Hand-over note after the visit to the rural installers' co-operative

They need a single-phase voltage stabiliser for a whole house, wired in behind the meter. On long village lines the mains (50 Hz, 32 A supply) sags to 130 V on winter evenings and floats up to 260 V at night. Boilers and pumps fail at both ends.

What they want:
- Output of 220 V, within 16 V either way, over that whole input range.
- 6 kW while the mains is above 200 V, and 3.5 kW at 130 V.
- A correction within 40 ms. Expect a hundred corrections a day for ten years without service.
- It hangs in a hall beside bedrooms and must not be heard through a closed door.
- At most 160 W lost at full load, in indoor air of 5 to 40 °C. No opening may admit a finger (IP20).
- The space by the meter is 480 wide, 400 high and 190 mm deep, without cables and plug.
- At most 32 kg, carried by hand. It must survive being set down hard, at three times its weight.
- It hangs on two 6 mm wall anchors 250 mm apart, or stands on a shelf.
- House wiring is in single copper cores of 6 to 16 mm², for line, neutral and earth, in and out.
- One side-earthed 16 A socket on the unit. A plug is pushed home with up to 130 N.
- If the unit fails, the owner must be able to put the house straight on the mains.
- Short-circuit current at the meter reaches 4 kA, and surges reach 4 kV.

Volume is 3,000 a year. Factory cost may be 350 euros at most.

We have our own sheet-metal, welding and coating shop, coil winding, board assembly and a small machine shop. Regular suppliers do castings, mouldings, rubber, turned parts, extrusions, pressings and plating.

The designer's answer:

**A factor of two in, a narrow window out**

The mains varies by 260 / 130 = 2. The output may vary from 204 to 236 V, a factor of 1.157. A hundred corrections a day for ten years makes 365,000. For a hard set-down I take 780 N on the transformer's seat; three times the weight of the transformer itself, an estimated 18 kg, is 530 N. I take 460 N for the more heavily loaded handle and 150 N for a plug.

**Switches that neither click nor wear**

A motor-driven variable transformer regulates finely. To move its brush 30 degrees in 40 ms, though, it must turn at 750 degrees a second, and the brush wears. Relays on transformer taps are cheap, but they click, and 365,000 operations at 32 A are beyond what power relays usually bear. I choose thyristors on taps. They change at a current zero, every 10 ms at 50 Hz, without arc or noise.

**Nine ratios from six switches**

Nine output taps would need nine switches. Switching both input and output needs six, three on each side, and the cost aim decides for that, though the current then passes two switches.

Inputs lie at 170, 222 and 290 turns, and outputs at 245, 267 and 290. The ratios run from 245/290 = 0.845 to 290/170 = 1.706. The largest step is 245/222 = 1.104, which leaves 4.8% of the window for voltage drop and hysteresis.

Five switches give six ratios. Their steps must then be at least (2 / 1.157)^(1/5) = 1.116, which leaves 3.7%. I estimate the drop at deepest boost at 5.6 V, or 2.5%, so little more than 1% would remain for hysteresis.

Each switch is a bought dual thyristor module, 1,600 V and 55 A, with its own driver board.

**Two thin coils on a core of straight strips**

An autotransformer transforms only part of the power. One coil for 32 A would wind up 13.5 mm thicker on every side at the same length, with its inner copper buried deep. I put two coils in parallel on two limbs, at 16 A each.

- The series winding is 4 x 1.25 strip: 16 / 5 = 3.2 A/mm².
- The common winding is two 1.18 mm wires: 6.6 / 2.19 = 3.0 A/mm².

The core is built of 50 mm strips of grain-oriented steel, stacked 56 high. At 0.98 V a turn, the flux density over the gross section is 0.98 / (4.44 x 50 x 0.0028) = 1.58 T, or about 1.65 T in the steel itself. Straight strips need no shaped lamination die and leave no window scrap.

Copper links 10 x 1.5 join the like taps of both coils in front of the core. A polycarbonate guard stands between them and the front slots.

**Transformer left, heat sink right**

With the sink above the transformer, 192 to the top of the coils, 180 of sink, 62 of switchgear and 36 of handles make 470 mm, against 400 allowed. Side by side, the 230 core and the 144 sink take 374 of the 417.6 inside the case. The switchgear lies above them.

The sink is an aluminium extrusion with upright fins, whose faces give 12 x 2 x 45 x 180 = 1,944 cm². At deepest boost one switch carries 32 A and the other 19, and the thyristors lose an estimated 46 W. Near 220 V both carry 32 A, which makes about 46 x 64 / 51 = 58 W. At an estimated 0.9 K/W, the sink then runs 52 K above the air around it. I do without a fan, but a 40 °C room makes that 92 °C, before the rise of the air in the case and of the thyristors over the sink. Both must be added and held against the modules' limit. Air enters through the base under the sink and through low front slots, and leaves by 40 slots high in the sides. The slots are 3 or 4 mm wide.

**A sheet case that hangs from its floor**

Top and sides are one folded hood of 1.2 mm HC300LA. The base is 2 mm, because it carries the transformer. The back panel is welded in, and the front comes off with seven M4 screws.

Two 3 mm S355 straps with keyholes 250 apart run down the back as far as the base. Beside a keyhole 12 x 3 = 36 mm² remain. If one strap takes the whole weight, up to 275 N, that is 8 MPa in tension. The weight, 67 mm from the wall, also pulls the strap outward with 275 x 67 / 320 = 58 N; 58 x 12 / 18 = 39 MPa of bending, against 355.

The moulded handles bolt through 3 mm plates welded under the top. These also stiffen the top beside the open slits at the hood's corners. The socket's rail hangs from two brackets. The head of the one next to the socket spans 138 mm of the top, so that a plug's push reaches both folds.

**House wiring, bypass and faults**

Three M6 brass studs stand in a moulded well in the top, under a cover of their own. Behind each stand 60 mm of well, enough for a 36 mm lug and the bend of its core. Earth has a welded M5 stud outside the cover.

A two-pole changeover joins the load straight to the mains and cuts the regulator off at both ends. A 32 A breaker rated 4.5 kA covers short circuits. Varistors from both buses and the last tap to neutral limit surges.

**What 3,000 a year pays for**

- Large panels are punched, and bent where they need it, and small brackets laser-cut. They need no dies of their own.
- Tap links (18,000 a year) and core clamps (12,000) justify progressive dies.
- Handles, feet, bobbin halves, terminal base and cable clamp are moulded, with draft and no slides.
- Terminal and tap studs are turned from hexagon bar, and bus bars laser-cut from copper.
- Breaker, shunt trip, changeover, socket, fuse holders, modules, current transformers and display are bought. The modular devices clip onto 35 mm rail.

**The transformer and switches enter through the front**

1. Weld and coat the body. Fit feet, handles, terminal block, lamp and the socket's fuse.
2. Stand the transformer on the base, draw it against its stay at the back, then screw its feet down. Slots take up the tolerances.
3. Screw in the finished switch stack.
4. Wire the top rail before the case, then raise it into its windows.
5. Fit breaker, control board, power leads, surge board and tap guard.
6. Plug in the front cover, close and seal.

**Check against the brief**

The model that follows still lacks three changes named below: breaker position, varistors and shelf washers. All hold up its release.

- Output within 16 V: met on paper, at an estimated 206 to 234 V up to full load; to be tested.
- Power: not shown in hot air. 32 A gives 6.4 kVA at 200 V and 4.2 kVA at 130 V, less about 130 W. But 6 kW at 200 V draws 30.7 A, and the C32 breaker, calibrated at 30 °C, carries less above the warm sink. Its derating must be worked out before release.
- Correction in 40 ms: 20 ms expected; to be tested with the control program.
- Ten years of corrections: no contact moves in regulation; life to be tested.
- Noise: there is no fan, and no relay switches the load, but core hum is to be tested.
- Loss: 129 W estimated, 140 W specified, against 160; to be tested, as is the temperature in 40 °C air.
- IP20: met; the ventilation slots are at most 4 mm wide, and the cable entries under the terminal cover 11.3 mm high, against a test finger of 12.
- Size: met at 426 x 342 x 164, against 480 x 400 x 190, over the fuse cap, the lugs and the breaker lever in mid throw.
- Mass: met. The parts and wire add up to about 28 kg, which I specify, against 32. First units should be weighed.
- Hard set-down: to be tested.
- Wall anchors and shelf: the keyholes fit. A hung unit is still to be load-tested. Standing free, it tips backward at an estimated 56 N on its top edge, so it belongs against a wall. On a shelf, too, its straps are screwed to the wall. The instructions must call for it, and two M6 washers 18 mm across, wider than the 13 mm keyholes, must lie in the box; they aren't in the model yet.
- Wiring: met for 6 to 16 mm², but the largest cores leave only 0.7 mm under the cover.
- Socket: fitted. Under 150 N I estimate 200 to 245 MPa at a corner slit of the hood alone, which is high for DC01. Handle plates and panels relieve it; to be load-tested. DC01 is sure to bear only 140 MPa, so the hood is of HC300LA, which bears 300 but springs back more in bending.
- Bypass: missed if the breaker itself fails. The current still passes through it, so the house stays dark. For a fault in the regulator the bypass serves, though the surge board is cut off too. Breaker and control supply must move into the regulator's branch, and their leads be laid out anew, once the buyer confirms that the protection at the meter covers the bypass.
- 4 kA: the breaker is rated for 4.5 kA; the rest of the path is to be tested. There are no semiconductor fuses, so a dead short may cost a module. That stays open: the breaker's let-through I²t must be compared with the module's, and fast fuses added if it is greater.
- 4 kV surge: missed. Nothing shows when a varistor has worn out. It can also overheat and catch fire, so each needs a built-in thermal cut-out with a signal contact; clamping voltage and board space must be worked out again. I estimate up to 1,535 V on an idle switch that blocks 1,600, which is a thin margin and is to be tested.
- Cost: not costed; parts and work must be priced against the 350 euros. Six switches instead of nine, straight core strips, folded sheet and the missing fan serve it.

design.py (build123d, millimetres) builds the pieces and their assembly, and ends with product, the parts list, where each made piece names the folder of its shop programs. Its other words: bodies: what moves as one, the first standing still; joins: how the copies of a body hold; joints: a tree, each at 0 in the pose drawn; after: joints that move first; holds_by: the pair that keeps a setting, or hand, or load; stops: copies that meet at the end of a range; order: each copy with the way it comes from, and how far; show: about six seconds of the product at work; comes_out: pulls right out; yearly: how many are made in a year; spec: the ratings, loads, sizes and flows of such a product; harnesses: wires and cables with their ends, holds and runs, cut to length. Part 1 of 4:

FILE: design.py
"""Wall-mounted single-phase thyristor voltage stabiliser: 7 kW, 32 A, nine steps."""
from itertools import accumulate
from math import cos, radians, sin, tan

from build123d import *


VOLTS, AMPS, HERTZ = 220, 32, 50
SIDES = (-1, 1)

# ---- Standard parts, by thread
PITCH = {3: 0.5, 4: 0.7, 5: 0.8, 6: 1, 10: 0.75, 12: 1}
CLEAR = {3: 3.4, 4: 4.5, 5: 5.5, 6: 6.6}
PAN_HEAD = {3: (5.6, 2.4), 4: (8, 3.1), 5: (9.5, 3.7)}
HEXAGON = {3: (5.5, 2, 2.4), 4: (7, 2.8, 3.2), 5: (8, 3.5, 4.7), 6: (10, 4, 5.2), 10: (16, 6.4, 5), 12: (18, 7.5, 6)}  # across flats, head, nut
CAP_HEAD, BUTTON_HEAD = (10, 6, 5, 0.5), (9.5, 2.75, 3, 2.3)  # M6, M5: across, high, key, edge
FLANGE_HEAD, STAY_SCREW_L = (14.2, 1.1, 6.6), 10  # M6: flange across and thick, head high
WASHER = {4: (4.3, 9, 0.8), 5: (5.3, 11, 1.2), 6: (6.4, 12, 1.6)}  # M5: conical, drawn pressed flat
CONICAL_WASHER, WIDE_WASHER = (6.4, 14, 1.5), (5.5, 18, 2)  # M6, drawn pressed flat; M5
LOCK_WASHER, LOCK_TEETH, LOCK_NOTCH = {4: (4.3, 8, 0.5), 5: (5.3, 10, 0.6)}, 8, (1.8, 1.2)
CLINCH = {3: (4.2, 6.3, 1.5), 4: (5.4, 7.9, 2), 5: (6.4, 8.7, 2), 6: (8.7, 11, 4)}  # shank, body, height
CLINCH_SHANK = 0.9
WELD_NUT_AF, WELD_NUT_H, WELD_NUT_PILOT, WELD_NUT_HOLE = 11, 5, (7.9, 0.75), 8.1  # DIN 929 M6
STANDOFF_D = {3: 4.2, 4: 7.1}
RELIEF = {5: (3.8, 1.3), 6: (4.6, 1.5)}  # of a thread at a shoulder: diameter, length
W4, W5, W6, C6 = (washer[2] for washer in (*WASHER.values(), CONICAL_WASHER))
N6 = HEXAGON[6][2]
L4, L5 = (washer[2] for washer in LOCK_WASHER.values())

# ---- Case: the front face is y = 0
WIDTH, DEPTH, HEIGHT = 420, 150, 300
SHEET, PLATE = 1.2, 2  # each bent at an inside radius of one thickness
FOOT_W, FOOT_L, FOOT_H, FOOT_R, FOOT_X = 18, 143, 4, 6, 197
FOOT_Y = DEPTH - FOOT_L / 2  # flush with the back, toward which the weight lies
FOOT_LAND, FOOT_SLOPE, FOOT_EDGE_R = 1, 25, 1.5
FOOT_WALL, FOOT_RIM, FOOT_RIB, FOOT_RIBS, FOOT_RIB_PITCH = 2, 2.2, 1, 3, 25
FOOT_PITCH, FOOT_RECESS_D, FOOT_SEAT = (FOOT_RIBS + 1) * FOOT_RIB_PITCH, 7, 1.3
TOP, FLOOR = FOOT_H + HEIGHT, FOOT_H + PLATE
CEILING, BACK = TOP - SHEET, DEPTH - SHEET
MID_Y, MID_Z = DEPTH / 2, FOOT_H + HEIGHT / 2
FLANGE, CORNER_GAP, CORNER_R = 15, 0.5, 3
DRAFT, ROOT_R, CORED_R = 1, 0.8, 0.5  # of mouldings; ribs and bores have half the draft
HOOD_H, BASE_H = 297.5, 17
PANEL_W, PANEL_H, PANEL_R = 419, 297, 1.5
COVER_HOLE, COVER_INSET, COVER_PITCH_X, COVER_PITCH_Z, COVER_LOW_Z = 5, 7, 162, 198, 12
COVER_SCREWS = [*[(s * COVER_PITCH_X / 2, TOP - COVER_INSET) for s in SIDES],
                *[(i * (WIDTH / 2 - COVER_INSET), MID_Z - j * COVER_PITCH_Z / 2) for j in SIDES for i in SIDES], (0, COVER_LOW_Z)]
VENT_L = 30
FRONT_VENT_W, FRONT_VENT_PITCH, FRONT_VENTS = 3, 6, 25
FRONT_VENT_X, FRONT_VENT_Z = 106, (56.5, 100)
SIDE_VENT_W, SIDE_VENT_PITCH, SIDE_VENTS = 4, 9.7, 10
SIDE_VENT_Z = (215.5, 257)
BASE_VENT_PITCH, BASE_VENTS, BASE_VENT_Y = 10, 11, (83, 121)  # none lies under a winding or a bare terminal
LUG_W, LUG_T, LUG_RISE, LUG_R, LUG_X = 25, 3, 37.5, 5, 125
LUG_LAP = 295  # down to the base, which carries the transformer
KEYHOLE_D, KEYHOLE_Z, KEYHOLE_NECK_D, KEYHOLE_NECK_Z = 13, 12.5, 7, 24.5
PEG_D, PEG_H, PEG_HOLE = 4, 0.7, 4.2  # half-shears that locate what is welded to the back panel
PEG_PITCH, PEG_INSET, BASE_PEG_Z = 140, 9, 14  # along a piece, from a bracket's web, and in the base's rear flange
SEAL_FRONT, SEAL_SIDE, SEAL_H, SEAL_T, SEAL_Z = 20, 11, 20, 0.2, 108

# ---- Handles
HANDLE_L, HANDLE_W, HANDLE_H = 134, 19, 36
HANDLE_LEG, HANDLE_BAR = 17.5, 8
HANDLE_SLOPE, HANDLE_R, HANDLE_INNER_R = 19, 22, 5
HANDLE_EDGE_R, HANDLE_INNER_EDGE_R, HANDLE_GRIP_R = 3.5, 1.2, 6
HANDLE_PITCH, HANDLE_BORE, HANDLE_X = 115, 13, 200
HANDLE_WALL, HANDLE_FLOOR, HANDLE_RIB = 3, 3.5, 2
HANDLE_CORED, HANDLE_POCKETS, HANDLE_POCKET_R = (12, 96), (2, 6), 1
NUT_PLATE, NUT_PLATE_EDGE, NUT_PLATE_NOTCH = (36, 140, 3), 7.5, (23, 48)

# ---- Display and buttons
DISPLAY_Z, VIEW_W, VIEW_H = 231.5, 100, 24
LCD_W, LCD_H, LCD_HOLES = 122, 44, (115, 37)  # large 16 x 2 character module
LCD_FRAME, LCD_RECESS, LCD_GLASS, LCD_SPACER = (107, 35, 8.5), 1, 2.8, 12
LCD_HEADER, HEADER, HEADER_WELL = (25, 12), (28, 6, 6), (26, 4.7, 4.6)  # header for a JST PH 12 plug
GLASS_W = VIEW_W - 1
PANE_LAP, PANE_T = 4, 2
BUTTON_X, BUTTON_PITCH = 89.5, 30
BEZEL_D, BEZEL_H, CAP_D, CAP_H, BUTTON_THREAD, BUTTON_TRAVEL = 13, 2, 8, 3.6, 10, 1.2
BEZEL_EDGE, CAP_R = 0.8, 1.2
BUTTON_L, BUTTON_THREAD_L, BUTTON_HOLE, CAP_SUNK = 16, 10, 10.4, 0.3
STEM_D, STEM_L, STEM_COLLAR, BUTTON_TABS = 5, 6, 1, 5
COVER_EARTH, EARTH_TAB, EARTH_TAB_ANGLE = (-180, 160), (6.3, 4.5, 7, 10), 45  # tab: wide, behind and before its stud, blade

# ---- Modular devices on EN 60715 rail 35 x 7.5; heights are from the lips' front face
RAIL_W, RAIL_H, RAIL_T, RAIL_TROUGH = 35, 7.5, 1, 27
RAIL_SLOT, RAIL_PITCH = (15, 5.3), 25
RAIL_R = 0.4
PLAY, EDGE = 0.1, 0.3  # a side, in bought units; their broken edges
RAIL_PLAY, HOOK, CATCH, CATCH_LAND, CATCH_LEAD = 0.15, 2, 1.4, 0.8, 0.5  # DIN foot
POLE, DEVICE_L, SHOULDER, NOSE_L, NOSE_H, HEEL = 18, 80, 44, 45, 62, 5
NOSE_PROUD, TOP_NOSE_PROUD, WINDOW_PLAY = 1.5, 0.5, 1
MOUTH, SOCKET_MOUTH, SMALL_MOUTH = (8, 10, 7), (6, 8, 5), (5, 7, 4)  # of a cage terminal: wide, high, its screw's well
MOUTH_DEPTH, MOUTH_Z, CAGE_SCREW, CAGE_WELL, FERRULE_SUNK = 13, 19, 8, 6, 4
BYPASS_POLES, TRIP_POLES, SOCKET_POLES = (-POLE / 2, POLE / 2), (-4, 4), (-14, 0, 14)  # output, input; coil; line, earth, neutral
BYPASS_MOUTH, CAGE_PITCH = (7.4, 10, 6), 8.5
OUT_CAGES, IN_CAGES = ([(k + s / 2) * CAGE_PITCH for s in SIDES] for k in SIDES)  # of each pole: regulator and bypass in front, the common twice behind
PIVOT_Y, PIVOT_Z, THROW = -9, 58.5, 80
DRUM_R, LEVER_W, LEVER_L, LEVER_T, AXLE_D = 7.5, 11, 12.5, 4.5, 3
CHEEKS_W, LEVER_R, LEVER_PIN_D, LEVER_PIN_AT = 17, 1.5, 2, 9
TAIL_R, TAIL_W, TAIL_ANGLE, AXLE_L, DRUM_GAP = 11, 9, 20, 15, 0.25
BREAKER_X, BREAKER_Z = 140.5, 241
TRIP_X = BREAKER_X + POLE
BAY_X, BAY_Y = BREAKER_X + POLE / 2, NOSE_H - NOSE_PROUD
FLAG, FLAG_AT = (10.5, 7.5), (-3, 18.5)
RESET, RESET_AT, RESET_TRAVEL = 5.6, (-3, -12.5), 1
CLIP_NOTCH, CLIP_Y = (2, 5, 4), 12
TRIP_PIN_AT, TRIP_PIN_D, TRIP_PIN_L, TRIP_SLOT = (6, 44), 2.5, 5, (7, 3)
TRIP_PEGS, TRIP_PEG_D, TRIP_PEG_L, TRIP_PEG_SLIT, TRIP_BARB, TRIP_BARB_L = [(-18, 10), (18, 32)], 4, 6, 1.2, 0.45, 2
FLAG_T, FLAG_SUNK, RESET_SUNK = 2, 1.5, 5
BRACKET_W, BRACKET_H, BREAKER_RAIL_SLOTS = 82, 40, 3
BRACKET_TIES, BRACKET_TIE_EDGE = (15, 50), 6
TOP_RAIL_Y, TOP_RAIL_Z = 65, TOP + TOP_NOSE_PROUD - NOSE_H
TOP_RAIL_X, TOP_RAIL_SLOTS = -94.5, 8
HANGER_X, HANGER_W, HANGER_REACH, HANGER_WEB = (-185, -11), 22, 8, 12
BEAM_L, BEAM_H, BEAM_R, BEAM_REACH, BEAM_NOTCH = 138, 15, 10, 4, (12, 6)
HANGER_Z = TOP_RAIL_Z - RAIL_H + RAIL_T
HANGER_H = CEILING - HANGER_Z
BYPASS_X = -152
SOCKET_X, SOCKET_W, SOCKET_L, SOCKET_NOSE_H = -53, 48, 76, 63.5
SOCKET_RING_D, SOCKET_RING_H = 42, 6
SOCKET_WELL_D, SOCKET_WELL_H, SOCKET_PINS = 38, 17.5, 19  # CEE 7/3 socket outlet
SOCKET_PIN_D, SOCKET_PIN_L, SOCKET_EARTH, SOCKET_LEAD = 5.5, 20, 4, 2
SOCKET_RIB, SOCKET_LATCH, SOCKET_LATCH_PITCH, SOCKET_EDGE = (7, 44, 3), (6, 4, 3), 26, 0.8
FUSE_X, FUSE_PITCH, FUSE_RISE, FUSE_BRACKET_D = -109, 24, 22, 23  # the control board's two fuses
SOCKET_FUSE = (133, 278)  # in the left side
FUSE_THREAD, FUSE_THREAD_L, FUSE_FLAT, FUSE_PLAY = 12, 10, 5.3, 0.15  # panel holder for a 6.3 x 32 fuse
FUSE_FLANGE, FUSE_CAP, FUSE_SLOT, FUSE_BARREL = (15, 2), (12, 6), (1.6, 2), (10, 44)
FUSE_TAG, FUSE_TAG_AT = (5, 2, 6), 30  # the side contact's boss
END_STOP_W, END_STOP_L, END_STOP_H = 5, 48, 28
LAMP_AT, LAMP_D, LAMP_TOP_D, LAMP_H, LAMP_R = (153, 47), 9, 8.5, 6.5, 1
LAMP_BODY_D, LAMP_L, LAMP_BARB, LAMP_BARB_L = 8, 13, 0.45, 5
EARTH_AT, EARTH_FLANGE_D, EARTH_L = (-58, 133), 10, 13  # M5, for two cable lugs of 6 to 16 mm2 with palms up to 2.5 thick
EARTH_GRIP, EARTH_GRIPS = (17, 5, 3), [(-14, 133), (-89, 100)]  # bridges, to which the earth cores are tied behind their lugs
BONDS = [(-115, 220), (-150, 220), (-180, 220)]  # earth studs for socket, front cover and core
BOND_FLANGE, BOND_FLANGE_D, BOND_L = 1, 9, 12
MOUNT, MOUNT_BRIDGE, MOUNT_EYE = (19, 19, 1.5), (7, 9, 5), (5.5, 2.2)  # for a cable tie
ROOF_MOUNT, COVER_MOUNT = (92, 18), (68, 196)

# ---- Terminals
LID_X, LID_Y = 37, 73
LID_W, LID_L, LID_H, LID_FLANGE, LID_SCREW_X = 90, 98, 14, 11, 51.5
LID_R, LID_GAP, LID_SCREW_L = 0.8, 0.3, 6
TRAY_RIM, TRAY_WELL, TRAY_DEPTH, TRAY_WALL = (86, 96), (80, 75), 12, 2.5
TRAY_Y, WELL_Y = 73.5, -7  # behind a stud the well has room for a DIN 46235 lug of 16 mm2, 36 long, and for its core to rise to the clamp
STUD_PITCH, STUD_Y = 26, -32  # M6 studs for cable lugs: line out, neutral, line in
STUD_AF, STUD_COLLAR, STUD_UP, STUD_DOWN = 10, 6, 13, 27
STUD_CHAMFER, STUD_HOLE, STUD_PLAY = 0.7, 6.4, 0.15
TRAY_R, TRAY_RIB, TRAY_RIB_H, STUD_BOSS_D = 2, 1.6, 9, 15
TRAY_SCREW_PITCH, TRAY_SCREW_Y = 75, 40.5
TOE_W, TOE_L, TOE_GAP, TOE_LEAD = 12, 2.5, SHEET + 0.2, 0.6  # two toes hold the front under the coated top
GRIP_GROOVES, GRIP_DEPTH, GRIP_SEAT = (9, 18, 9), 3, 1.5  # for single cores of 6 to 16 mm2, both neutrals in the middle
CABLE_PLAY, CABLE_GROOVE_R, CABLE_RAMP = 1, 2.5, 15
GRIP_Y, GRIP_W, GRIP_SIDE = 39, 10, 1.5
GRIP_L, GRIP_H = 2 * STUD_PITCH + GRIP_GROOVES[0] + 2 * TRAY_WALL, GRIP_DEPTH + TRAY_WALL
GRIP_LAND = STUD_PITCH - sum(GRIP_GROOVES[:2]) / 2
GRIP_PITCH = GRIP_GROOVES[1] + GRIP_LAND
RING_T, POWER_LUGS, SMALL_LUGS = 0.8, (1, 2, 1), (1, 2)  # palm of a cable lug; lugs on each stud, the small ones under a nut of their own

# ---- Autotransformer: two limbs, whose coils are wound in opposite hands and lie in parallel
CORE_X, CORE_Y, CORE_Z = -75, 86, 104
LIMB, STACK, WINDOW_L, WINDOW_H = 50, 56, 130, 40
LAMINATION, PACKETS = 0.35, 8
CORE_L = WINDOW_L + 2 * LIMB
YOKE_PITCH, LIMB_PITCH = WINDOW_L + LIMB, WINDOW_H + LIMB
CLAMP_W, CLAMP_T, CLAMP_TOP, CLAMP_FOOT, CLAMP_BOLT = 44, 2.5, 100, 24, 15
CORE_HOLE, SLEEVE_D, SLEEVE_BORE, SLEEVE_L = 8.5, 8, 6.4, STACK + 2 * CLAMP_T - 1
TIE_SLOT, TIE_Z, CLAMP_EARTH = (16, 4), 92, (-13, 78)
STAY_SLOT, MOUNTING_SLOT = (10, 8.5), (9, CLEAR[5])  # they take up 2 in height, 1.5 across and 2 in depth, each way
CLAMP_FRONT, CLAMP_BACK = CORE_Y - STACK / 2 - CLAMP_T, CORE_Y + STACK / 2 + CLAMP_T
STAY_Z, STAY_RISE, STAY_DROP, STAY_TAB, STAY_NOTCH = 184, 16, 10, 32, 6
BOBBIN_L, CHEEK_T, CHEEK_RIM, BOBBIN_PLAY, FORMER, FORMER_R = WINDOW_L - 0.4, 2.5, 2, 0.2, 2.6, 2.5
BOBBIN_BORE_R, THERMOSTAT, THERMOSTAT_R = 1.2, (20, 8, 4), 1.5
COIL_L = BOBBIN_L - 2 * CHEEK_T
LEAD_SLOTS, LEAD_SLOT_W, LEAD_SLOT_PITCH = 5, 6, 10
PAPER, COMMON_BUILD, SERIES_BUILD = 0.5, 5.5, 8
OVER_LINER, OVER_COMMON, OVER_BARRIER, OVER_SERIES, OVER_WRAP = accumulate((PAPER, COMMON_BUILD, PAPER, SERIES_BUILD, PAPER))
COMMON_WIRE, COMMON_STRANDS, SERIES_STRIP = 1.18, 2, (4, 1.25)  # a layer has room for 47 turns of the wires, or 29 of the strip
TAP_LAYERS = (0, 4, 6, 7, 8, 9)  # every tap ends a layer, so that its tail leaves through a cheek
TAP_TURNS, TURN_VOLTS = (0, 170, 222, 245, 267, 290), 0.98  # 1.65 T at most
# Inputs on taps 1, 2, 5 and outputs on taps 3, 4, 5 give nine ratios, 0.845 to 1.706: 206 to 234 V from 125 to 265 V, up to full load.
SERIES_AMPS = AMPS / 2
COMMON_AMPS = round(SERIES_AMPS * (1 - TAP_TURNS[1] / TAP_TURNS[-1]), 1)  # input less output, at the greatest boost
TAPS_AT = (-45, -27, -9, 27, 9, 45)  # along the limb; taps 3 and 5 come out at the right
TAP_BOARD, TAP_SPACER, TAP_POCKET, TAP_POCKET_DEPTH = (200, 24, 5), 25, (12, 8.2, 2.5), 2
TAP_STUD_AF, TAP_STUD_END = 8, 11
SUPPORT_W, SUPPORT_L, SUPPORT_GROOVE, SUPPORT_HOLE, SUPPORT_TIE = 16, 158, (TAP_BOARD[1] + 0.2, 2), 4, 11
LINK_W, LINK_T, LINK_CROWN, LINK_FOOT, LINK_EYES, LINK_EYE_D = 10, 1.5, 26, 13, 42, 4.5
GUARD, GUARD_PITCH, GUARD_SPACER = (164, 64, 1), 148, 18
TAP_BOARD_Y = CORE_Y - STACK / 2 - TAP_SPACER
TAP_FACE_Y = TAP_BOARD_Y - TAP_BOARD[2]
LINK_Y = TAP_FACE_Y + TAP_POCKET_DEPTH - STUD_COLLAR
SUPPORT_Y = TAP_FACE_Y + SUPPORT_GROOVE[1] - TAP_BOARD[2]

# ---- Switch stack
SINK_X, SINK_Y, SINK_Z = 122, 92, 113
SINK_W, SINK_L, SINK_BASE = 144, 180, 8
FINS, FIN_PITCH, FIN_H, FIN_ROOT, FIN_TIP, FIN_R = 12, 10, 45, 3, 1.8, 0.8
SINK_SCREWS = (132, 168)
SINK_WEB, SINK_LIP = 7.5, 6.5  # from the screws to the bracket's web and to its edge
MODULES, MODULE_PITCH, MODULE_X = 6, 27, 112
MODULE_L, MODULE_W, MODULE_H, MODULE_HOLES, MODULE_EAR = 93, 20, 30, 80, 5  # 20 mm power module
MODULE_BODY, MODULE_HOLE, POLE_BOSS, POLE_THREAD = 68, 6.3, (13, 14, 6), 10
TAP_POLE, POLE_PITCH = -25, 20
BUS_POLES = (TAP_POLE + POLE_PITCH, TAP_POLE + 2 * POLE_PITCH)
GATE_TABS, GATE_TAB = [(x, y) for x in (27.5, 32.5) for y in (-6.5, 6.5)], (0.8, 2.8, 9.5)
BUS_W, BUS_T, BUS_END = 32, 2, 7
POST_D, POST_H, POST_EDGE = 12, 18, 0.3
PILLAR_H, PILLAR_STUD, PILLAR_THREAD = 15, 10, 10
CT_D, CT_BORE, CT_T, CT_EDGE_R = 27, 13, 12, 1.5
POLE_Y = SINK_Y - MODULE_H
SENSOR_RING, SENSOR_T, SENSOR_BODY, SENSOR_REACH = 7, 1, (10, 4.5, 4), 10

# ---- Boards
BOARD_T, BOARD_R, BOARD_HOLE, GATE_SLOT = 1.6, 1, 3.2, (1.2, 3.6)
DRIVER_X, DRIVER_W, DRIVER_L = 165, 58, 24
DRIVER_HOLE, DRIVER_WINDOW, DRIVER_WINDOW_D = (23, -6), (MODULE_X + MODULE_HOLES / 2 - DRIVER_X, 0), 12
SPACER_STUD, SPACER_THREAD, WELD_SPACER_D = 6, 7.5, 6
CONTROL_X, CONTROL_Z, CONTROL_W, CONTROL_H = 56, 246, 96, 80  # it passes between the top rail and the breaker bracket
CONTROL_HOLES, CONTROL_SPACER = [(-43, -35), (-43, 14.5), (43, -35), (43, 20)], 10  # a driver reaches the upper ones under the terminal studs and their leads
SURGE_W, SURGE_H = 56, 44
SURGE_HOLES = [(i * POLE_PITCH, j * MODULE_PITCH / 2) for i, j in ((1, 1), (1, -1), (-1, -1))]  # over input bus, output bus and last tap

ON = (Align.CENTER, Align.CENTER, Align.MIN)
UNDER = (Align.CENTER, Align.CENTER, Align.MAX)
CUT = Mode.SUBTRACT


def corners(pitch, centre=(0, 0)):
    return [(centre[0] + i * pitch[0] / 2, centre[1] + j * pitch[1] / 2) for i in SIDES for j in SIDES]


FOOT_BOLTS = corners((2 * FOOT_X, FOOT_PITCH), (0, FOOT_Y))
HANDLE_BOLTS = corners((2 * HANDLE_X, HANDLE_PITCH), (0, MID_Y))
CORE_BOLTS = corners((YOKE_PITCH, LIMB_PITCH), (CORE_X, CORE_Z))
CORE_FEET = corners((YOKE_PITCH, STACK + 2 * CLAMP_BOLT), (CORE_X, CORE_Y))
SINK_BOLTS = corners(SINK_SCREWS, (SINK_X, SINK_Z))
TRAY_BOLTS = [(LID_X + s * TRAY_SCREW_PITCH / 2, TRAY_Y + TRAY_SCREW_Y) for s in SIDES]
LID_BOLTS = [(LID_X + s * LID_SCREW_X, LID_Y) for s in SIDES]
GRIP_BOLTS = [(LID_X + s * GRIP_PITCH / 2, TRAY_Y + GRIP_Y) for s in SIDES]
LCD_BOLTS = corners(LCD_HOLES, (0, DISPLAY_Z))
CONTROL_BOLTS = [(CONTROL_X + x, CONTROL_Z + y) for x, y in CONTROL_HOLES]
BAY_BOLTS = [BAY_X + s * RAIL_PITCH for s in SIDES]
CORE_PEGS_X = [CORE_X + s * PEG_PITCH / 2 for s in SIDES]
OUTER_PEGS = corners((2 * LUG_X, PEG_PITCH), (0, MID_Z))
INNER_PEGS = [*corners((SINK_SCREWS[0] - 2 * (SINK_WEB + PEG_INSET), PEG_PITCH), (SINK_X, SINK_Z)),
              *[(BAY_X + s * (BRACKET_W - SHEET) / 2 - PEG_INSET, BREAKER_Z) for s in SIDES],
              *[(x, z) for x in CORE_PEGS_X for z in (BASE_PEG_Z, STAY_Z)]]
BUTTONS_Z = [DISPLAY_Z - s * BUTTON_PITCH / 2 for s in SIDES]
STUDS_X = [LID_X + k * STUD_PITCH for k in (-1, 0, 1)]
TAPS_X = [CORE_X + x for x in TAPS_AT]
MODULES_Z = [SINK_Z + ((MODULES - 1) / 2 - k) * MODULE_PITCH for k in range(MODULES)]  # three input, then three output switches
DRIVER_BOLTS = [(DRIVER_X + DRIVER_HOLE[0], z + DRIVER_HOLE[1]) for z in MODULES_Z]
FED_MODULES = (0, 1, 4, 5, 2)  # where the leads of taps 1 to 5 end
SUPPORT_SEAT = CORE_Z - SINK_Z
SUPPORT_HOLES = sorted(MODULES_Z[k] - SINK_Z + s * SUPPORT_TIE / 2 for k in FED_MODULES for s in SIDES)
SENSOR_AT = (SINK_X - 4 * FIN_PITCH, SINK_Z + SINK_SCREWS[1] / 2)


def folded(points, t, r=None):
    """The section of a sheet t thick, bent at inside radius r, about its middle line."""
    with BuildSketch() as section:
        with BuildLine():
            FilletPolyline(*points, radius=(r or t) + t / 2)
        trace(line_width=t)
    return section.sketch


def free_corners(strip, t):
    """The edges through the thickness at both ends of a folded strip."""
    return strip.edges().filter_by(lambda edge: abs(edge.length - t) < 1e-4)


def level(part, z):
    """The edges of the level faces at this height."""
    return part.faces().filter_by(Plane.XY).filter_by_position(Axis.Z, z - 0.01, z + 0.01).edges()


def core_pin(d, length):
    """Both radii and the length of a moulded hole, which widens by its draft."""
    return d / 2, d / 2 + length * tan(radians(DRAFT / 2)), length


def sector(radius, angle):
    """A sector that hangs from the origin toward -y."""
    x, y = radius * sin(radians(angle / 2)), -radius * cos(radians(angle / 2))
    with BuildSketch() as section:
        with BuildLine():
            Polyline((x, y), (0, 0), (-x, y))
            ThreePointArc((-x, y), (0, -radius), (x, y))
        make_face()
    return section.sketch


# ======== Case

def make_hood():
    """Top and both sides in one sheet, flanged front and back. Origin: middle of the top's front edge."""
    side, rim, bend = (WIDTH - SHEET) / 2, 1.5 * SHEET, 2 * SHEET
    with BuildPart() as hood:
        arch = folded([(-side, -HOOD_H), (-side, -SHEET / 2), (side, -SHEET / 2), (side, -HOOD_H)], SHEET)
        extrude(Plane.XZ.offset(-MID_Y) * arch, amount=MID_Y - SHEET - bend, both=True)
        top = folded([(rim, -FLANGE), (rim, -SHEET / 2), (DEPTH - rim, -SHEET / 2), (DEPTH - rim, -FLANGE)], SHEET)
        extrude(Plane.YZ * top, amount=WIDTH / 2 - FLANGE - CORNER_GAP, both=True)
        for s in SIDES:
            tip = s * (WIDTH / 2 - FLANGE)
            wall = folded([(tip, rim), (s * side, rim), (s * side, DEPTH - rim), (tip, DEPTH - rim)], SHEET)
            extrude(Plane.XY.offset(-HOOD_H) * wall, amount=HOOD_H - bend - CORNER_GAP, dir=(0, 0, 1))
        with BuildSketch(Plane.YZ):  # air outlets
            with Locations(*[(MID_Y, z - TOP) for z in SIDE_VENT_Z]):
                with GridLocations(SIDE_VENT_PITCH, 0, SIDE_VENTS, 1):
                    Rectangle(SIDE_VENT_W, VENT_L)
        extrude(amount=WIDTH, both=True, mode=CUT)
        extrude(Plane.YZ * Pos(SOCKET_FUSE[0], SOCKET_FUSE[1] - TOP) * fuse_outline(FUSE_PLAY), amount=-WIDTH, mode=CUT)
        with BuildSketch():
            with Locations((BYPASS_X, TOP_RAIL_Y)):
                Rectangle(2 * POLE + WINDOW_PLAY, NOSE_L + WINDOW_PLAY)
            with Locations((SOCKET_X, TOP_RAIL_Y)):
                Rectangle(SOCKET_W + WINDOW_PLAY, NOSE_L + WINDOW_PLAY)
            with Locations((LID_X, TRAY_Y + WELL_Y + TOE_L / 2)):
                Rectangle(TRAY_WELL[0] + WINDOW_PLAY, TRAY_WELL[1] + TOE_L + WINDOW_PLAY)
            with Locations(LAMP_AT):
                Circle(LAMP_BODY_D / 2)
            with Locations(*HANDLE_BOLTS):
                Circle(CLEAR[6] / 2)
            with Locations(*LID_BOLTS, *TRAY_BOLTS):
                Circle(CLINCH[4][0] / 2)
            with Locations(*GRIP_BOLTS):
                Circle(CLINCH[3][0] / 2)
        extrude(amount=-SHEET, mode=CUT)
        with BuildSketch(Plane.XZ):
            with Locations(*[(x, z - TOP) for x, z in COVER_SCREWS[:-1]]):
                Circle(CLINCH[4][0] / 2)
        extrude(amount=-2 * SHEET, mode=CUT)
        for x, y in EARTH_GRIPS:
            for z, mode in ((0, Mode.ADD), (-SHEET, CUT)):
                with BuildSketch(Plane.XZ.offset(-y)):
                    with Locations((x, z)):
                        Trapezoid(EARTH_GRIP[0], EARTH_GRIP[2], 45, align=(Align.CENTER, Align.MIN))
                extrude(amount=EARTH_GRIP[1] / 2, both=True, mode=mode)
    return hood.part


def make_base():
    """The tray that carries the transformer. Origin: middle of the underside's front edge."""
    side, rim = WIDTH / 2 - SHEET - PLATE / 2, SHEET + PLATE / 2
    with BuildPart() as base:
        along = folded([(-side, BASE_H), (-side, PLATE / 2), (side, PLATE / 2), (side, BASE_H)], PLATE)
        extrude(Plane.XZ.offset(-MID_Y) * along, amount=MID_Y - SHEET - 2 * PLATE, both=True)
        across = folded([(rim, BASE_H), (rim, PLATE / 2), (DEPTH - rim, PLATE / 2), (DEPTH - rim, BASE_H)], PLATE)
        extrude(Plane.YZ * across, amount=WIDTH / 2 - FLANGE - CORNER_GAP, both=True)
        with BuildSketch():  # air inlets under the heat sink, and fixing holes
            with Locations(*[(SINK_X, y) for y in BASE_VENT_Y]):
                with GridLocations(BASE_VENT_PITCH, 0, BASE_VENTS, 1):
                    Rectangle(SIDE_VENT_W, VENT_L)
            with Locations(*CORE_FEET):
                SlotOverall(*MOUNTING_SLOT, rotation=90)
            with Locations(*FOOT_BOLTS):
                Circle(CLINCH[3][0] / 2)
        extrude(amount=PLATE, mode=CUT)
        with BuildSketch(Plane.XZ):
            with Locations((COVER_SCREWS[-1][0], COVER_SCREWS[-1][1] - FOOT_H)):
                Circle(CLINCH[4][0] / 2)
        extrude(amount=-SHEET - PLATE, mode=CUT)
        with BuildSketch(Plane.XZ.offset(-BACK)):  # for the back panel's pegs
            with Locations(*[(x, BASE_PEG_Z - FOOT_H) for x in CORE_PEGS_X]):
                Circle(PEG_HOLE / 2)
        extrude(amount=PLATE, mode=CUT)
    return base.part


def make_front_cover():
    """Drawn flat, its y the height over the floor."""
    with BuildPart() as cover:
        with BuildSketch():
            with Locations((0, MID_Z)):
                RectangleRounded(PANEL_W, PANEL_H, PANEL_R)
            with Locations(*[(s * FRONT_VENT_X, z) for s in SIDES for z in FRONT_VENT_Z]):
                with GridLocations(FRONT_VENT_PITCH, 0, FRONT_VENTS, 1):
                    Rectangle(FRONT_VENT_W, VENT_L, mode=CUT)
            with Locations((0, DISPLAY_Z)):
                Rectangle(VIEW_W, VIEW_H, mode=CUT)
            with Locations((BAY_X, BREAKER_Z)):
                Rectangle(2 * POLE + WINDOW_PLAY, NOSE_L + WINDOW_PLAY, mode=CUT)
            with Locations(*[(BUTTON_X, z) for z in BUTTONS_Z]):
                Circle(BUTTON_HOLE / 2, mode=CUT)
            with Locations(*COVER_SCREWS):
                Circle(COVER_HOLE / 2, mode=CUT)
        extrude(amount=SHEET)
    return cover.part


def make_back_panel():
    """Drawn flat, its y the height over the floor."""
    with BuildPart() as panel:
        with BuildSketch():
            with Locations((0, MID_Z)):
                RectangleRounded(PANEL_W, PANEL_H, PANEL_R)
            with Locations(*CONTROL_BOLTS):  # for clinch parts
                Circle(STANDOFF_D[3] / 2, mode=CUT)
        extrude(amount=SHEET)
        for pegs, shift in ((INNER_PEGS, PEG_H), (OUTER_PEGS, -PEG_H)):
            with Locations(*pegs):
                Hole(PEG_D / 2)
                with Locations((0, 0, shift)):
                    Cylinder(PEG_D / 2, SHEET, align=ON)
    return panel.part


def make_hanging_lug():
    """A strap down the back, which also keeps the case plumb; the keyhole passes the head of a 6 mm wall anchor. Origin: level with the case's top."""
    big, small = KEYHOLE_D / 2, KEYHOLE_NECK_D / 2
    lean = (big - small) / (KEYHOLE_NECK_Z - KEYHOLE_Z)
    flank = [(r * (1 - lean**2) ** 0.5, z + r * lean) for r, z in ((big, KEYHOLE_Z), (small, KEYHOLE_NECK_Z))]
    with BuildPart() as lug:
        with BuildSketch():
            with Locations((0, (LUG_RISE - LUG_LAP) / 2)):
                RectangleRounded(LUG_W, LUG_RISE + LUG_LAP, LUG_R)
            with Locations((0, KEYHOLE_Z)):
                Circle(big, mode=CUT)
            with Locations((0, KEYHOLE_NECK_Z)):
                Circle(small, mode=CUT)
            Polygon(*flank, *[(-x, z) for x, z in reversed(flank)], align=None, mode=CUT)
            with Locations((0, MID_Z - TOP)), GridLocations(0, PEG_PITCH, 1, 2):
                Circle(PEG_HOLE / 2, mode=CUT)
        extrude(amount=LUG_T)
    return lug.part


def handle_outline():
    with BuildSketch() as outline:
        Trapezoid(HANDLE_L, HANDLE_H, 90 - DRAFT, align=(Align.CENTER, Align.MIN))
        chamfer(outline.vertices().group_by(Axis.Y)[-1], HANDLE_SLOPE)
        fillet([v for v in outline.vertices() if v.Y > 1], HANDLE_R)
    return outline.sketch


def handle_blank():
    """The handle's outer body; the grip is rounder than the legs."""
    with BuildPart() as blank:
        extrude(Plane.YZ * handle_outline(), amount=HANDLE_W, both=True)
        with BuildSketch(Plane.XZ):
            Trapezoid(HANDLE_W, HANDLE_H + 1, 90 - DRAFT, align=(Align.CENTER, Align.MIN))
        extrude(amount=HANDLE_L, both=True, mode=Mode.INTERSECT)
        fillet([e for e in blank.edges() if e.center().Z > 1 and abs(e.center().X) > 1], HANDLE_EDGE_R)
        with BuildSketch(Plane.XZ) as grip:
            Trapezoid(HANDLE_W + 0.2, HANDLE_H + 0.1, 90 - DRAFT, align=(Align.CENTER, Align.MIN))
            fillet(grip.vertices().group_by(Axis.Y)[-1], HANDLE_GRIP_R)
        extrude(amount=HANDLE_L, both=True, mode=Mode.INTERSECT)
    return blank.part


def grip_pockets():
    """They core the grip out between ribs, and leave an even wall under its shoulders."""
    pitch = [(size + HANDLE_RIB) / count for size, count in zip(HANDLE_CORED, HANDLE_POCKETS)]
    with BuildPart() as pockets:
        with BuildSketch(Plane.XY.offset(HANDLE_H - HANDLE_BAR - HANDLE_INNER_R)):
            with GridLocations(*pitch, *HANDLE_POCKETS):
                RectangleRounded(pitch[0] - HANDLE_RIB, pitch[1] - HANDLE_RIB, HANDLE_POCKET_R)
        extrude(amount=HANDLE_INNER_R + HANDLE_BAR, taper=DRAFT)
        with BuildSketch(Plane.YZ):
            add(handle_outline())
            offset(amount=-HANDLE_WALL)
        extrude(amount=HANDLE_W, both=True, mode=Mode.INTERSECT)
        walls = pockets.faces().filter_by(lambda face: abs(face.normal_at().Z) < 0.5).edges()
        roofs = pockets.faces().filter_by(lambda face: face.normal_at().Z > 0.5).edges()
        fillet(walls & roofs, CORED_R)
    return pockets.part


def make_handle():
    """A bridge handle, screwed down through its legs."""
    with BuildPart() as handle:
        add(handle_blank())
        with BuildSketch(Plane.YZ) as opening:
            Trapezoid(HANDLE_L - 2 * HANDLE_LEG, HANDLE_H - HANDLE_BAR, 90 - 2 * DRAFT, align=(Align.CENTER, Align.MIN))
            fillet(opening.vertices().group_by(Axis.Y)[-1], HANDLE_INNER_R)
        extrude(amount=HANDLE_W, both=True, mode=CUT)
        fillet([e for e in handle.edges(Select.LAST) if e.center().Z > 1 and abs(e.center().X) > 1], HANDLE_INNER_EDGE_R)
        add(grip_pockets(), mode=CUT)
        with GridLocations(0, HANDLE_PITCH, 1, 2):
            Cone(*core_pin(CLEAR[6], HANDLE_FLOOR), align=ON, mode=CUT)
            with Locations((0, 0, HANDLE_FLOOR)):
                Cone(*core_pin(HANDLE_BORE, HANDLE_H), align=ON, mode=CUT)
        fillet(level(handle, HANDLE_FLOOR).group_by(SortBy.LENGTH)[-1], CORED_R)
    return handle.part


def make_handle_plate():
    """Spreads a handle's load over the top, and carries its weld nuts. Origin: between its holes."""
    with BuildPart() as plate:
        with BuildSketch() as outline:
            with Locations((NUT_PLATE_EDGE - NUT_PLATE[0] / 2, 0)):
                Rectangle(*NUT_PLATE[:2])
            with Locations((NUT_PLATE_EDGE - NUT_PLATE[0], 0)):  # clears the rail hanger
                Rectangle(*NUT_PLATE_NOTCH, align=(Align.MIN, Align.CENTER), mode=CUT)
            fillet(outline.vertices(), CORNER_R)
        extrude(amount=NUT_PLATE[2])
        with GridLocations(0, HANDLE_PITCH, 1, 2):
            Hole(WELD_NUT_HOLE / 2)
    return plate.part


def make_foot():
    """A runner from front to back. Origin: on the base, z toward the floor."""
    cored = (FOOT_W - 2 * FOOT_RIM, FOOT_L - 2 * FOOT_RIM)
    with BuildPart() as foot:
        with BuildSketch():
            RectangleRounded(FOOT_W, FOOT_L, FOOT_R)
        extrude(amount=FOOT_LAND, taper=DRAFT)
        extrude(foot.faces().sort_by(Axis.Z)[-1], amount=FOOT_H - FOOT_LAND, taper=FOOT_SLOPE)
        fillet(level(foot, FOOT_H), FOOT_EDGE_R)
        with BuildSketch() as cells:  # cored out between ribs
            Rectangle(*cored)
            Rectangle(FOOT_RIB, FOOT_L, mode=CUT)
            with GridLocations(0, FOOT_RIB_PITCH, 1, FOOT_RIBS):
                Rectangle(FOOT_W, FOOT_RIB, mode=CUT)
            with GridLocations(0, FOOT_PITCH, 1, 2):
                Rectangle(FOOT_W, FOOT_RECESS_D + 2 * FOOT_WALL, mode=CUT)
            fillet(cells.vertices(), ROOT_R)
            RectangleRounded(*cored, FOOT_R - FOOT_RIM, mode=Mode.INTERSECT)
        extrude(amount=FOOT_H - FOOT_WALL, taper=DRAFT, mode=CUT)
        with GridLocations(0, FOOT_PITCH, 1, 2):  # recesses for the screws
            Hole(CLEAR[3] / 2)
            with Locations((0, 0, FOOT_SEAT)):
                Cone(*core_pin(FOOT_RECESS_D, FOOT_H), align=ON, mode=CUT)
        fillet(level(foot, FOOT_H - FOOT_WALL) + level(foot, FOOT_SEAT).group_by(SortBy.LENGTH)[-1], CORED_R)
    return foot.part


def make_terminal_cover():
    """A hat with a front wall; the cables leave at the open back."""
    side, roof, tip = (LID_W - SHEET) / 2, LID_H - SHEET / 2, LID_W / 2 + LID_FLANGE
    front, bend = (SHEET - LID_L) / 2, LID_R + SHEET
    with BuildPart() as lid:
        hat = folded([(-tip, SHEET / 2), (-side, SHEET / 2), (-side, roof), (side, roof), (side, SHEET / 2), (tip, SHEET / 2)], SHEET, LID_R)
        extrude(Plane.XZ * hat, amount=LID_L / 2, both=True)
        with Locations((0, -LID_L / 2, LID_H)):  # corner relief for the brake
            Box(LID_W, 2 * (bend + LID_GAP), 2 * (bend + LID_GAP), mode=CUT)
        wall = folded([(front, LID_GAP), (front, roof), (0, roof)], SHEET, LID_R)
        extrude(Plane.YZ * wall, amount=LID_W / 2 - bend, both=True)
        with Locations((0, front, LID_GAP)):  # the wall closes up to the sides
            Box(LID_W - 2 * SHEET - CORNER_GAP, SHEET, LID_H - bend - 2 * LID_GAP - CORNER_GAP, align=ON)
        with GridLocations(2 * LID_SCREW_X, 0, 2, 1):
            Hole(CLEAR[4] / 2)
    return lid.part


def make_display_window():
    """Stuck behind the cover, so that no finger presses on the display's glass."""
    with BuildPart() as window:
        with BuildSketch():
            RectangleRounded(VIEW_W + 2 * PANE_LAP, VIEW_H + 2 * PANE_LAP, CORNER_R)
        extrude(amount=PANE_T)
    return window.part


def make_seal():
    """Stuck round the front right corner of the case."""
    with BuildPart() as seal:
        with BuildSketch():
            Polygon((-SEAL_FRONT, 0), (-SEAL_FRONT, -SEAL_T), (SEAL_T, -SEAL_T), (SEAL_T, SEAL_SIDE), (0, SEAL_SIDE), (0, 0), align=None)
        extrude(amount=SEAL_H / 2, both=True)
    return seal.part


def make_breaker_bracket():
    """A hat on the back panel, open above and below for the sink's air. Origin: the rail's seat."""
    side, foot, tip = (BRACKET_W - SHEET) / 2, BACK - BAY_Y - RAIL_H - SHEET / 2, BRACKET_W / 2 - FLANGE
    with BuildPart() as bracket:
        hat = folded([(-side - FLANGE, foot), (-side, foot), (-side, SHEET / 2), (side, SHEET / 2), (side, foot), (tip, foot)], SHEET)
        extrude(hat, amount=BRACKET_H / 2, both=True)
        fillet(free_corners(bracket, SHEET), CORNER_R)
        with BuildSketch(Plane.XZ):
            with GridLocations(2 * RAIL_PITCH, 0, 2, 1):
                Circle(CLINCH[4][0] / 2)
        extrude(amount=-SHEET, mode=CUT)
        with BuildSketch(Plane.XZ.offset(-foot)):
            with Locations((-PEG_INSET, 0)), GridLocations(2 * side, 0, 2, 1):
                Circle(PEG_HOLE / 2)
        extrude(amount=SHEET, both=True, mode=CUT)
        with BuildSketch(Plane.YZ):  # for cable ties
            with Locations(*[(y, 0) for y in BRACKET_TIES]), GridLocations(0, BRACKET_H - 2 * BRACKET_TIE_EDGE, 1, 2):
                SlotOverall(*TIE_SLOT)
        extrude(amount=BRACKET_W, both=True, mode=CUT)
    return bracket.part


def hanger_channel(head_reach):
    foot, head = PLATE / 2, HANGER_H - PLATE / 2
    return Plane.XZ * folded([(HANGER_REACH, foot), (-HANGER_WEB, foot), (-HANGER_WEB, head), (head_reach, head)], PLATE)


def make_rail_hanger():
    """A channel under the top, whose foot lies in the rail's trough. Origin: the screw, under the foot."""
    with BuildPart() as hanger:
        extrude(hanger_channel(HANGER_REACH), amount=HANGER_W / 2, both=True)
        fillet(free_corners(hanger, PLATE), CORNER_R)
        Cylinder(CLINCH[5][0] / 2, PLATE, align=ON, mode=CUT)
    return hanger.part


def make_socket_hanger():
    """A hanger whose head spans the top, and takes the push of a plug to both folds. Origin: the screw, under the foot."""
    with BuildPart() as hanger:
        extrude(hanger_channel(BEAM_REACH), amount=BEAM_L, both=True)
        with BuildSketch(Plane.YZ) as tee:
            Rectangle(HANGER_W, HANGER_H, align=(Align.CENTER, Align.MIN))
            with Locations((MID_Y - TOP_RAIL_Y, HANGER_H)):
                RectangleRounded(BEAM_L, 2 * BEAM_H, CORNER_R)
            fillet([v for v in tee.vertices() if v.Y > 1 and abs(v.X) < HANGER_W], BEAM_R)
            with Locations((LID_Y - TOP_RAIL_Y, HANGER_H)):  # clears a nut of the terminal cover
                RectangleRounded(BEAM_NOTCH[0], 2 * BEAM_NOTCH[1], PANEL_R, mode=CUT)
        extrude(amount=HANGER_W, both=True, mode=Mode.INTERSECT)
        fillet(free_corners(hanger, PLATE).filter_by_position(Axis.X, 0, HANGER_REACH), CORNER_R)
        Cylinder(CLINCH[5][0] / 2, PLATE, align=ON, mode=CUT)
    return hanger.part


def fuse_outline(play):
    """The flat keeps the holder from turning with its cap."""
    with BuildSketch() as outline:
        Circle(FUSE_THREAD / 2 + play)
        with Locations((0, FUSE_FLAT + play)):
            Rectangle(FUSE_THREAD, FUSE_THREAD, align=(Align.CENTER, Align.MIN), mode=CUT)
    return outline.sketch


def make_fuse_bracket():
    """An angle in the rail's trough, which turns the control board's fuses to the front. Origin: the screw, under the foot."""
    leg = (PLATE - FUSE_BRACKET_D) / 2
    with BuildPart() as bracket:
        angle = folded([(FUSE_BRACKET_D / 2, PLATE / 2), (leg, PLATE / 2), (leg, FUSE_RISE + FUSE_PITCH / 2)], PLATE)
        extrude(Plane.YZ * angle, amount=FUSE_PITCH, both=True)
        fillet(free_corners(bracket, PLATE), CORNER_R)
        Cylinder(CLINCH[4][0] / 2, PLATE, align=ON, mode=CUT)
        for s in SIDES:
            extrude(Plane.XZ * Pos(s * FUSE_PITCH / 2, FUSE_RISE) * fuse_outline(FUSE_PLAY), amount=FUSE_BRACKET_D, mode=CUT)
    return bracket.part


def make_sink_bracket():
    """A Z from the back panel to an ear of the heat sink. Origin: between its screws."""
    foot = BACK - SINK_Y - SINK_BASE - SHEET / 2
    with BuildPart() as bracket:
        zed = folded([(SINK_LIP, -SHEET / 2), (-SINK_WEB, -SHEET / 2), (-SINK_WEB, -foot), (-SINK_WEB - FLANGE, -foot)], SHEET)
        extrude(Plane.XZ * zed, amount=SINK_L / 2 + 2, both=True)
        fillet(free_corners(bracket, SHEET), CORNER_R)
        with GridLocations(0, SINK_SCREWS[1], 1, 2):
            Hole(CLINCH[4][0] / 2)
        with Locations((-SINK_WEB - PEG_INSET, 0)), GridLocations(0, PEG_PITCH, 1, 2):
            Hole(PEG_HOLE / 2)
    return bracket.part


def make_core_stay():
    """A channel on the back panel, across the left lug; it holds the transformer's top, and is cut away at the coil. Origin: between its screws."""
    web, rear = STAY_RISE - PLATE / 2, BACK - CLAMP_BACK - PLATE / 2
    with BuildPart() as stay:
        channel = folded([(PLATE / 2, -STAY_DROP), (PLATE / 2, web), (rear, web), (rear, -STAY_DROP)], PLATE)
        extrude(Plane.YZ * channel, amount=(YOKE_PITCH + STAY_TAB) / 2, both=True)
        with BuildSketch():
            RectangleRounded(YOKE_PITCH - STAY_TAB, 2 * STAY_NOTCH, PANEL_R)
        extrude(amount=STAY_RISE, both=True, mode=CUT)
        fillet(free_corners(stay, PLATE).group_by(Axis.Z)[0], CORNER_R)
        with BuildSketch(Plane.XZ):
            with GridLocations(YOKE_PITCH, 0, 2, 1):
                Circle(CLINCH[6][0] / 2)
        extrude(amount=-PLATE, mode=CUT)
        with BuildSketch(Plane.XZ.offset(-rear)):
            with GridLocations(PEG_PITCH, 0, 2, 1):
                Circle(PEG_HOLE / 2)
        extrude(amount=PLATE, both=True, mode=CUT)
    return stay.part


# ======== Terminals

def cable_grooves(play, depth):
    """One for each stud, open toward +y."""
    with BuildSketch() as grooves:
        for k, width in enumerate(GRIP_GROOVES, -1):
            with Locations((k * STUD_PITCH, 0)):
                Trapezoid(width + 2 * play, depth, 90 + 2 * DRAFT, align=(Align.CENTER, Align.MIN))
        fillet(grooves.vertices().group_by(Axis.Y)[0], CABLE_GROOVE_R)
    return grooves.sketch

def make_terminal_base():
    """A well with three bays, sunk into the top, hooked under it in front and screwed down behind; its rear wall guides the cables in."""
    inner = [size - 2 * TRAY_WALL for size in TRAY_WELL]
    wall_h, rear = LID_H - SHEET - CORNER_GAP, TRAY_RIM[1] / 2
    well_front, well_rear = (WELL_Y + s * TRAY_WELL[1] / 2 for s in SIDES)
    with BuildPart() as base:
        with BuildSketch():
            RectangleRounded(*TRAY_RIM, TRAY_R)
        extrude(amount=wall_h, taper=DRAFT)
        with BuildSketch(Plane.YZ) as step:  # leaves the rim and the rear wall
            with Locations((rear - TRAY_WALL, TRAY_WALL)):
                Trapezoid(2 * TRAY_RIM[1], wall_h, 90 + DRAFT, align=(Align.MAX, Align.MIN))
            fillet(step.vertices().group_by(Axis.Y)[0], ROOT_R)
        extrude(amount=TRAY_RIM[0], both=True, mode=CUT)
        with BuildSketch():
            with Locations((0, WELL_Y)):
                RectangleRounded(*TRAY_WELL, TRAY_R + TRAY_WALL)
        extrude(amount=-TRAY_DEPTH - TRAY_WALL, taper=DRAFT)
        fillet(base.edges(Select.LAST).group_by(Axis.Z)[-1], ROOT_R)
        fillet(base.edges().group_by(Axis.Z)[0], TRAY_WALL)
        with BuildSketch(Plane.XY.offset(-TOE_GAP)):  # toes
            with Locations((0, well_front)), GridLocations(2 * STUD_PITCH, 0, 2, 1):
                Rectangle(TOE_W, 2 * TOE_L)
        extrude(amount=-TRAY_WALL, taper=DRAFT)
        chamfer(level(base, -TOE_GAP).group_by(Axis.Y)[0], TOE_LEAD)
        with BuildSketch(Plane.XY.offset(-TOE_GAP)):  # the rim is notched over them, so that the mould needs no slide
            with Locations((0, well_front + PLAY)), GridLocations(2 * STUD_PITCH, 0, 2, 1):
                Rectangle(TOE_W + WINDOW_PLAY, 2 * TOE_L, align=(Align.CENTER, Align.MAX))
        extrude(amount=TOE_GAP + TRAY_WALL, taper=-DRAFT, mode=CUT)
        with BuildSketch(Plane.XY.offset(TRAY_WALL)) as bays:
            with Locations((0, WELL_Y)):
                Rectangle(*inner)
                with GridLocations(STUD_PITCH, 0, 2, 1):
                    Rectangle(TRAY_RIB, inner[1], mode=CUT)
            fillet(bays.vertices(), TRAY_R)
        extrude(amount=-TRAY_DEPTH - TRAY_WALL, taper=DRAFT, mode=CUT)
        fillet(base.edges(Select.LAST).group_by(Axis.Z)[0], TRAY_R / 2)
        extrude(Plane.XZ * Pos(0, GRIP_SEAT) * cable_grooves(CABLE_PLAY, wall_h), amount=-rear, mode=CUT)
        extrude(Plane.XZ.offset(-well_rear) * Pos(0, GRIP_SEAT) * cable_grooves(CABLE_PLAY, wall_h), amount=2 * TRAY_WALL,
                dir=(0, -cos(radians(CABLE_RAMP)), -sin(radians(CABLE_RAMP))), mode=CUT)  # the grooves slope into the well
        with BuildSketch(Plane.XY.offset(TRAY_WALL)):  # the barriers rise over the studs
            with Locations((0, WELL_Y)), GridLocations(STUD_PITCH, 0, 2, 1):
                RectangleRounded(TRAY_RIB, inner[1] + TRAY_WALL, CORED_R)
        extrude(amount=TRAY_RIB_H - TRAY_WALL, taper=DRAFT / 2)
        with BuildSketch(Plane.XY.offset(-TRAY_DEPTH)):  # bosses, whose pockets keep the studs from turning
            with Locations((0, STUD_Y)), GridLocations(STUD_PITCH, 0, 3, 1):
                Circle(STUD_BOSS_D / 2)
        extrude(amount=STUD_COLLAR / 2, taper=DRAFT)
        fillet(base.edges(Select.LAST).group_by(Axis.Z)[0], ROOT_R)
        with BuildSketch(Plane.XY.offset(-TRAY_DEPTH)) as pockets:
            with Locations((0, STUD_Y)), GridLocations(STUD_PITCH, 0, 3, 1):
                RegularPolygon(STUD_AF / 2 + STUD_PLAY, 6, major_radius=False)
            fillet(pockets.vertices(), ROOT_R)
        extrude(amount=STUD_COLLAR / 2, mode=CUT)
        with Locations((0, STUD_Y)), GridLocations(STUD_PITCH, 0, 3, 1):
            Hole(STUD_HOLE / 2)
        with Locations((0, TRAY_SCREW_Y)), GridLocations(TRAY_SCREW_PITCH, 0, 2, 1):
            Hole(CLEAR[4] / 2)
        with Locations((0, GRIP_Y)), GridLocations(GRIP_PITCH, 0, 2, 1):
            Hole(CLEAR[3] / 2)
    return base.part


def make_cable_clamp():
    """Presses the four cores of the house wiring onto the terminal base. Origin: middle of its top, z downward."""
    with BuildPart() as clamp:
        with BuildSketch():
            RectangleRounded(GRIP_L, GRIP_W, TRAY_R / 2)
        extrude(amount=GRIP_H, taper=DRAFT)
        extrude(Plane.XZ * Pos(0, TRAY_WALL) * cable_grooves(0, GRIP_DEPTH), amount=GRIP_W, both=True, mode=CUT)
        with BuildSketch():  # the screws' heads lie in wells
            with GridLocations(GRIP_PITCH, 0, 2, 1):
                RectangleRounded(GRIP_LAND - 2 * TRAY_WALL, GRIP_W - 2 * GRIP_SIDE, TRAY_R / 2)
        extrude(amount=GRIP_DEPTH, taper=DRAFT, mode=CUT)
        fillet(level(clamp, GRIP_DEPTH), CORED_R)
        with GridLocations(GRIP_PITCH, 0, 2, 1):
            Hole(CLEAR[3] / 2)
    return clamp.part


def collar_stud(d, across, below, above):
    """Threaded on both sides of a hexagon. Origin: under the hexagon."""
    relief_d, relief_l = RELIEF[d]
    with BuildPart() as stud:
        with Locations((0, 0, -below)):
            Cylinder(d / 2, below + STUD_COLLAR + above, align=ON)
        chamfer(stud.edges().filter_by(GeomType.CIRCLE), STUD_CHAMFER)
        with BuildSketch(Plane.XY.offset(-relief_l), Plane.XY.offset(STUD_COLLAR)):
            Circle(d / 2)
            Circle(relief_d / 2, mode=CUT)
        extrude(amount=relief_l, mode=CUT)
        with BuildSketch():
            RegularPolygon(across / 2, 6, major_radius=False)
        extrude(amount=STUD_COLLAR)
    return stud.part


def make_terminal_stud():
    """M6, for lugs with a 6.4 hole."""
    return collar_stud(6, STUD_AF, STUD_DOWN, STUD_UP)


# ======== Autotransformer

def lapped_strips(window):
    """One side of the core: like strips, sheared along the grain, which run on into one corner and the other in turn."""
    packet = STACK / PACKETS
    with BuildPart() as strips:
        with Locations(*[((-1) ** k * LIMB / 2, 0, k * packet - STACK / 2) for k in range(PACKETS)]):
            Box(window + LIMB, LIMB, packet, align=ON)
        with GridLocations(window + LIMB, 0, 2, 1):
            Hole(CORE_HOLE / 2)
    return strips.part


def make_core():
    """The limb inside a coil."""
    return lapped_strips(WINDOW_L)


def make_yoke():
    return lapped_strips(WINDOW_H)


def make_core_clamp():
    """Presses a yoke and stands on the base; its top takes the earth leads in front, and the stay behind. Origin: middle of the yoke's face."""
    foot = FLOOR - CORE_Z + CLAMP_T / 2
    with BuildPart() as clamp:
        angle = folded([(-CLAMP_T / 2, CLAMP_TOP), (-CLAMP_T / 2, foot), (-CLAMP_FOOT, foot)], CLAMP_T)
        extrude(Plane.YZ * angle, amount=CLAMP_W / 2, both=True)
        fillet(free_corners(clamp, CLAMP_T), CORNER_R)
        with BuildSketch(Plane.XZ):
            Circle(STANDOFF_D[4] / 2)
            with GridLocations(0, LIMB_PITCH, 1, 2):
                Circle(CORE_HOLE / 2)
            with Locations((0, STAY_Z - CORE_Z)):
                SlotOverall(*STAY_SLOT, rotation=90)
            with Locations(CLAMP_EARTH):
                Circle(CLINCH[4][0] / 2)
            with Locations((0, TIE_Z)):
                SlotOverall(*TIE_SLOT)
        extrude(amount=CLAMP_T, mode=CUT)
        with Locations((0, -CLAMP_BOLT, foot)):
            Cylinder(CLINCH[5][0] / 2, CLAMP_T, mode=CUT)
    return clamp.part
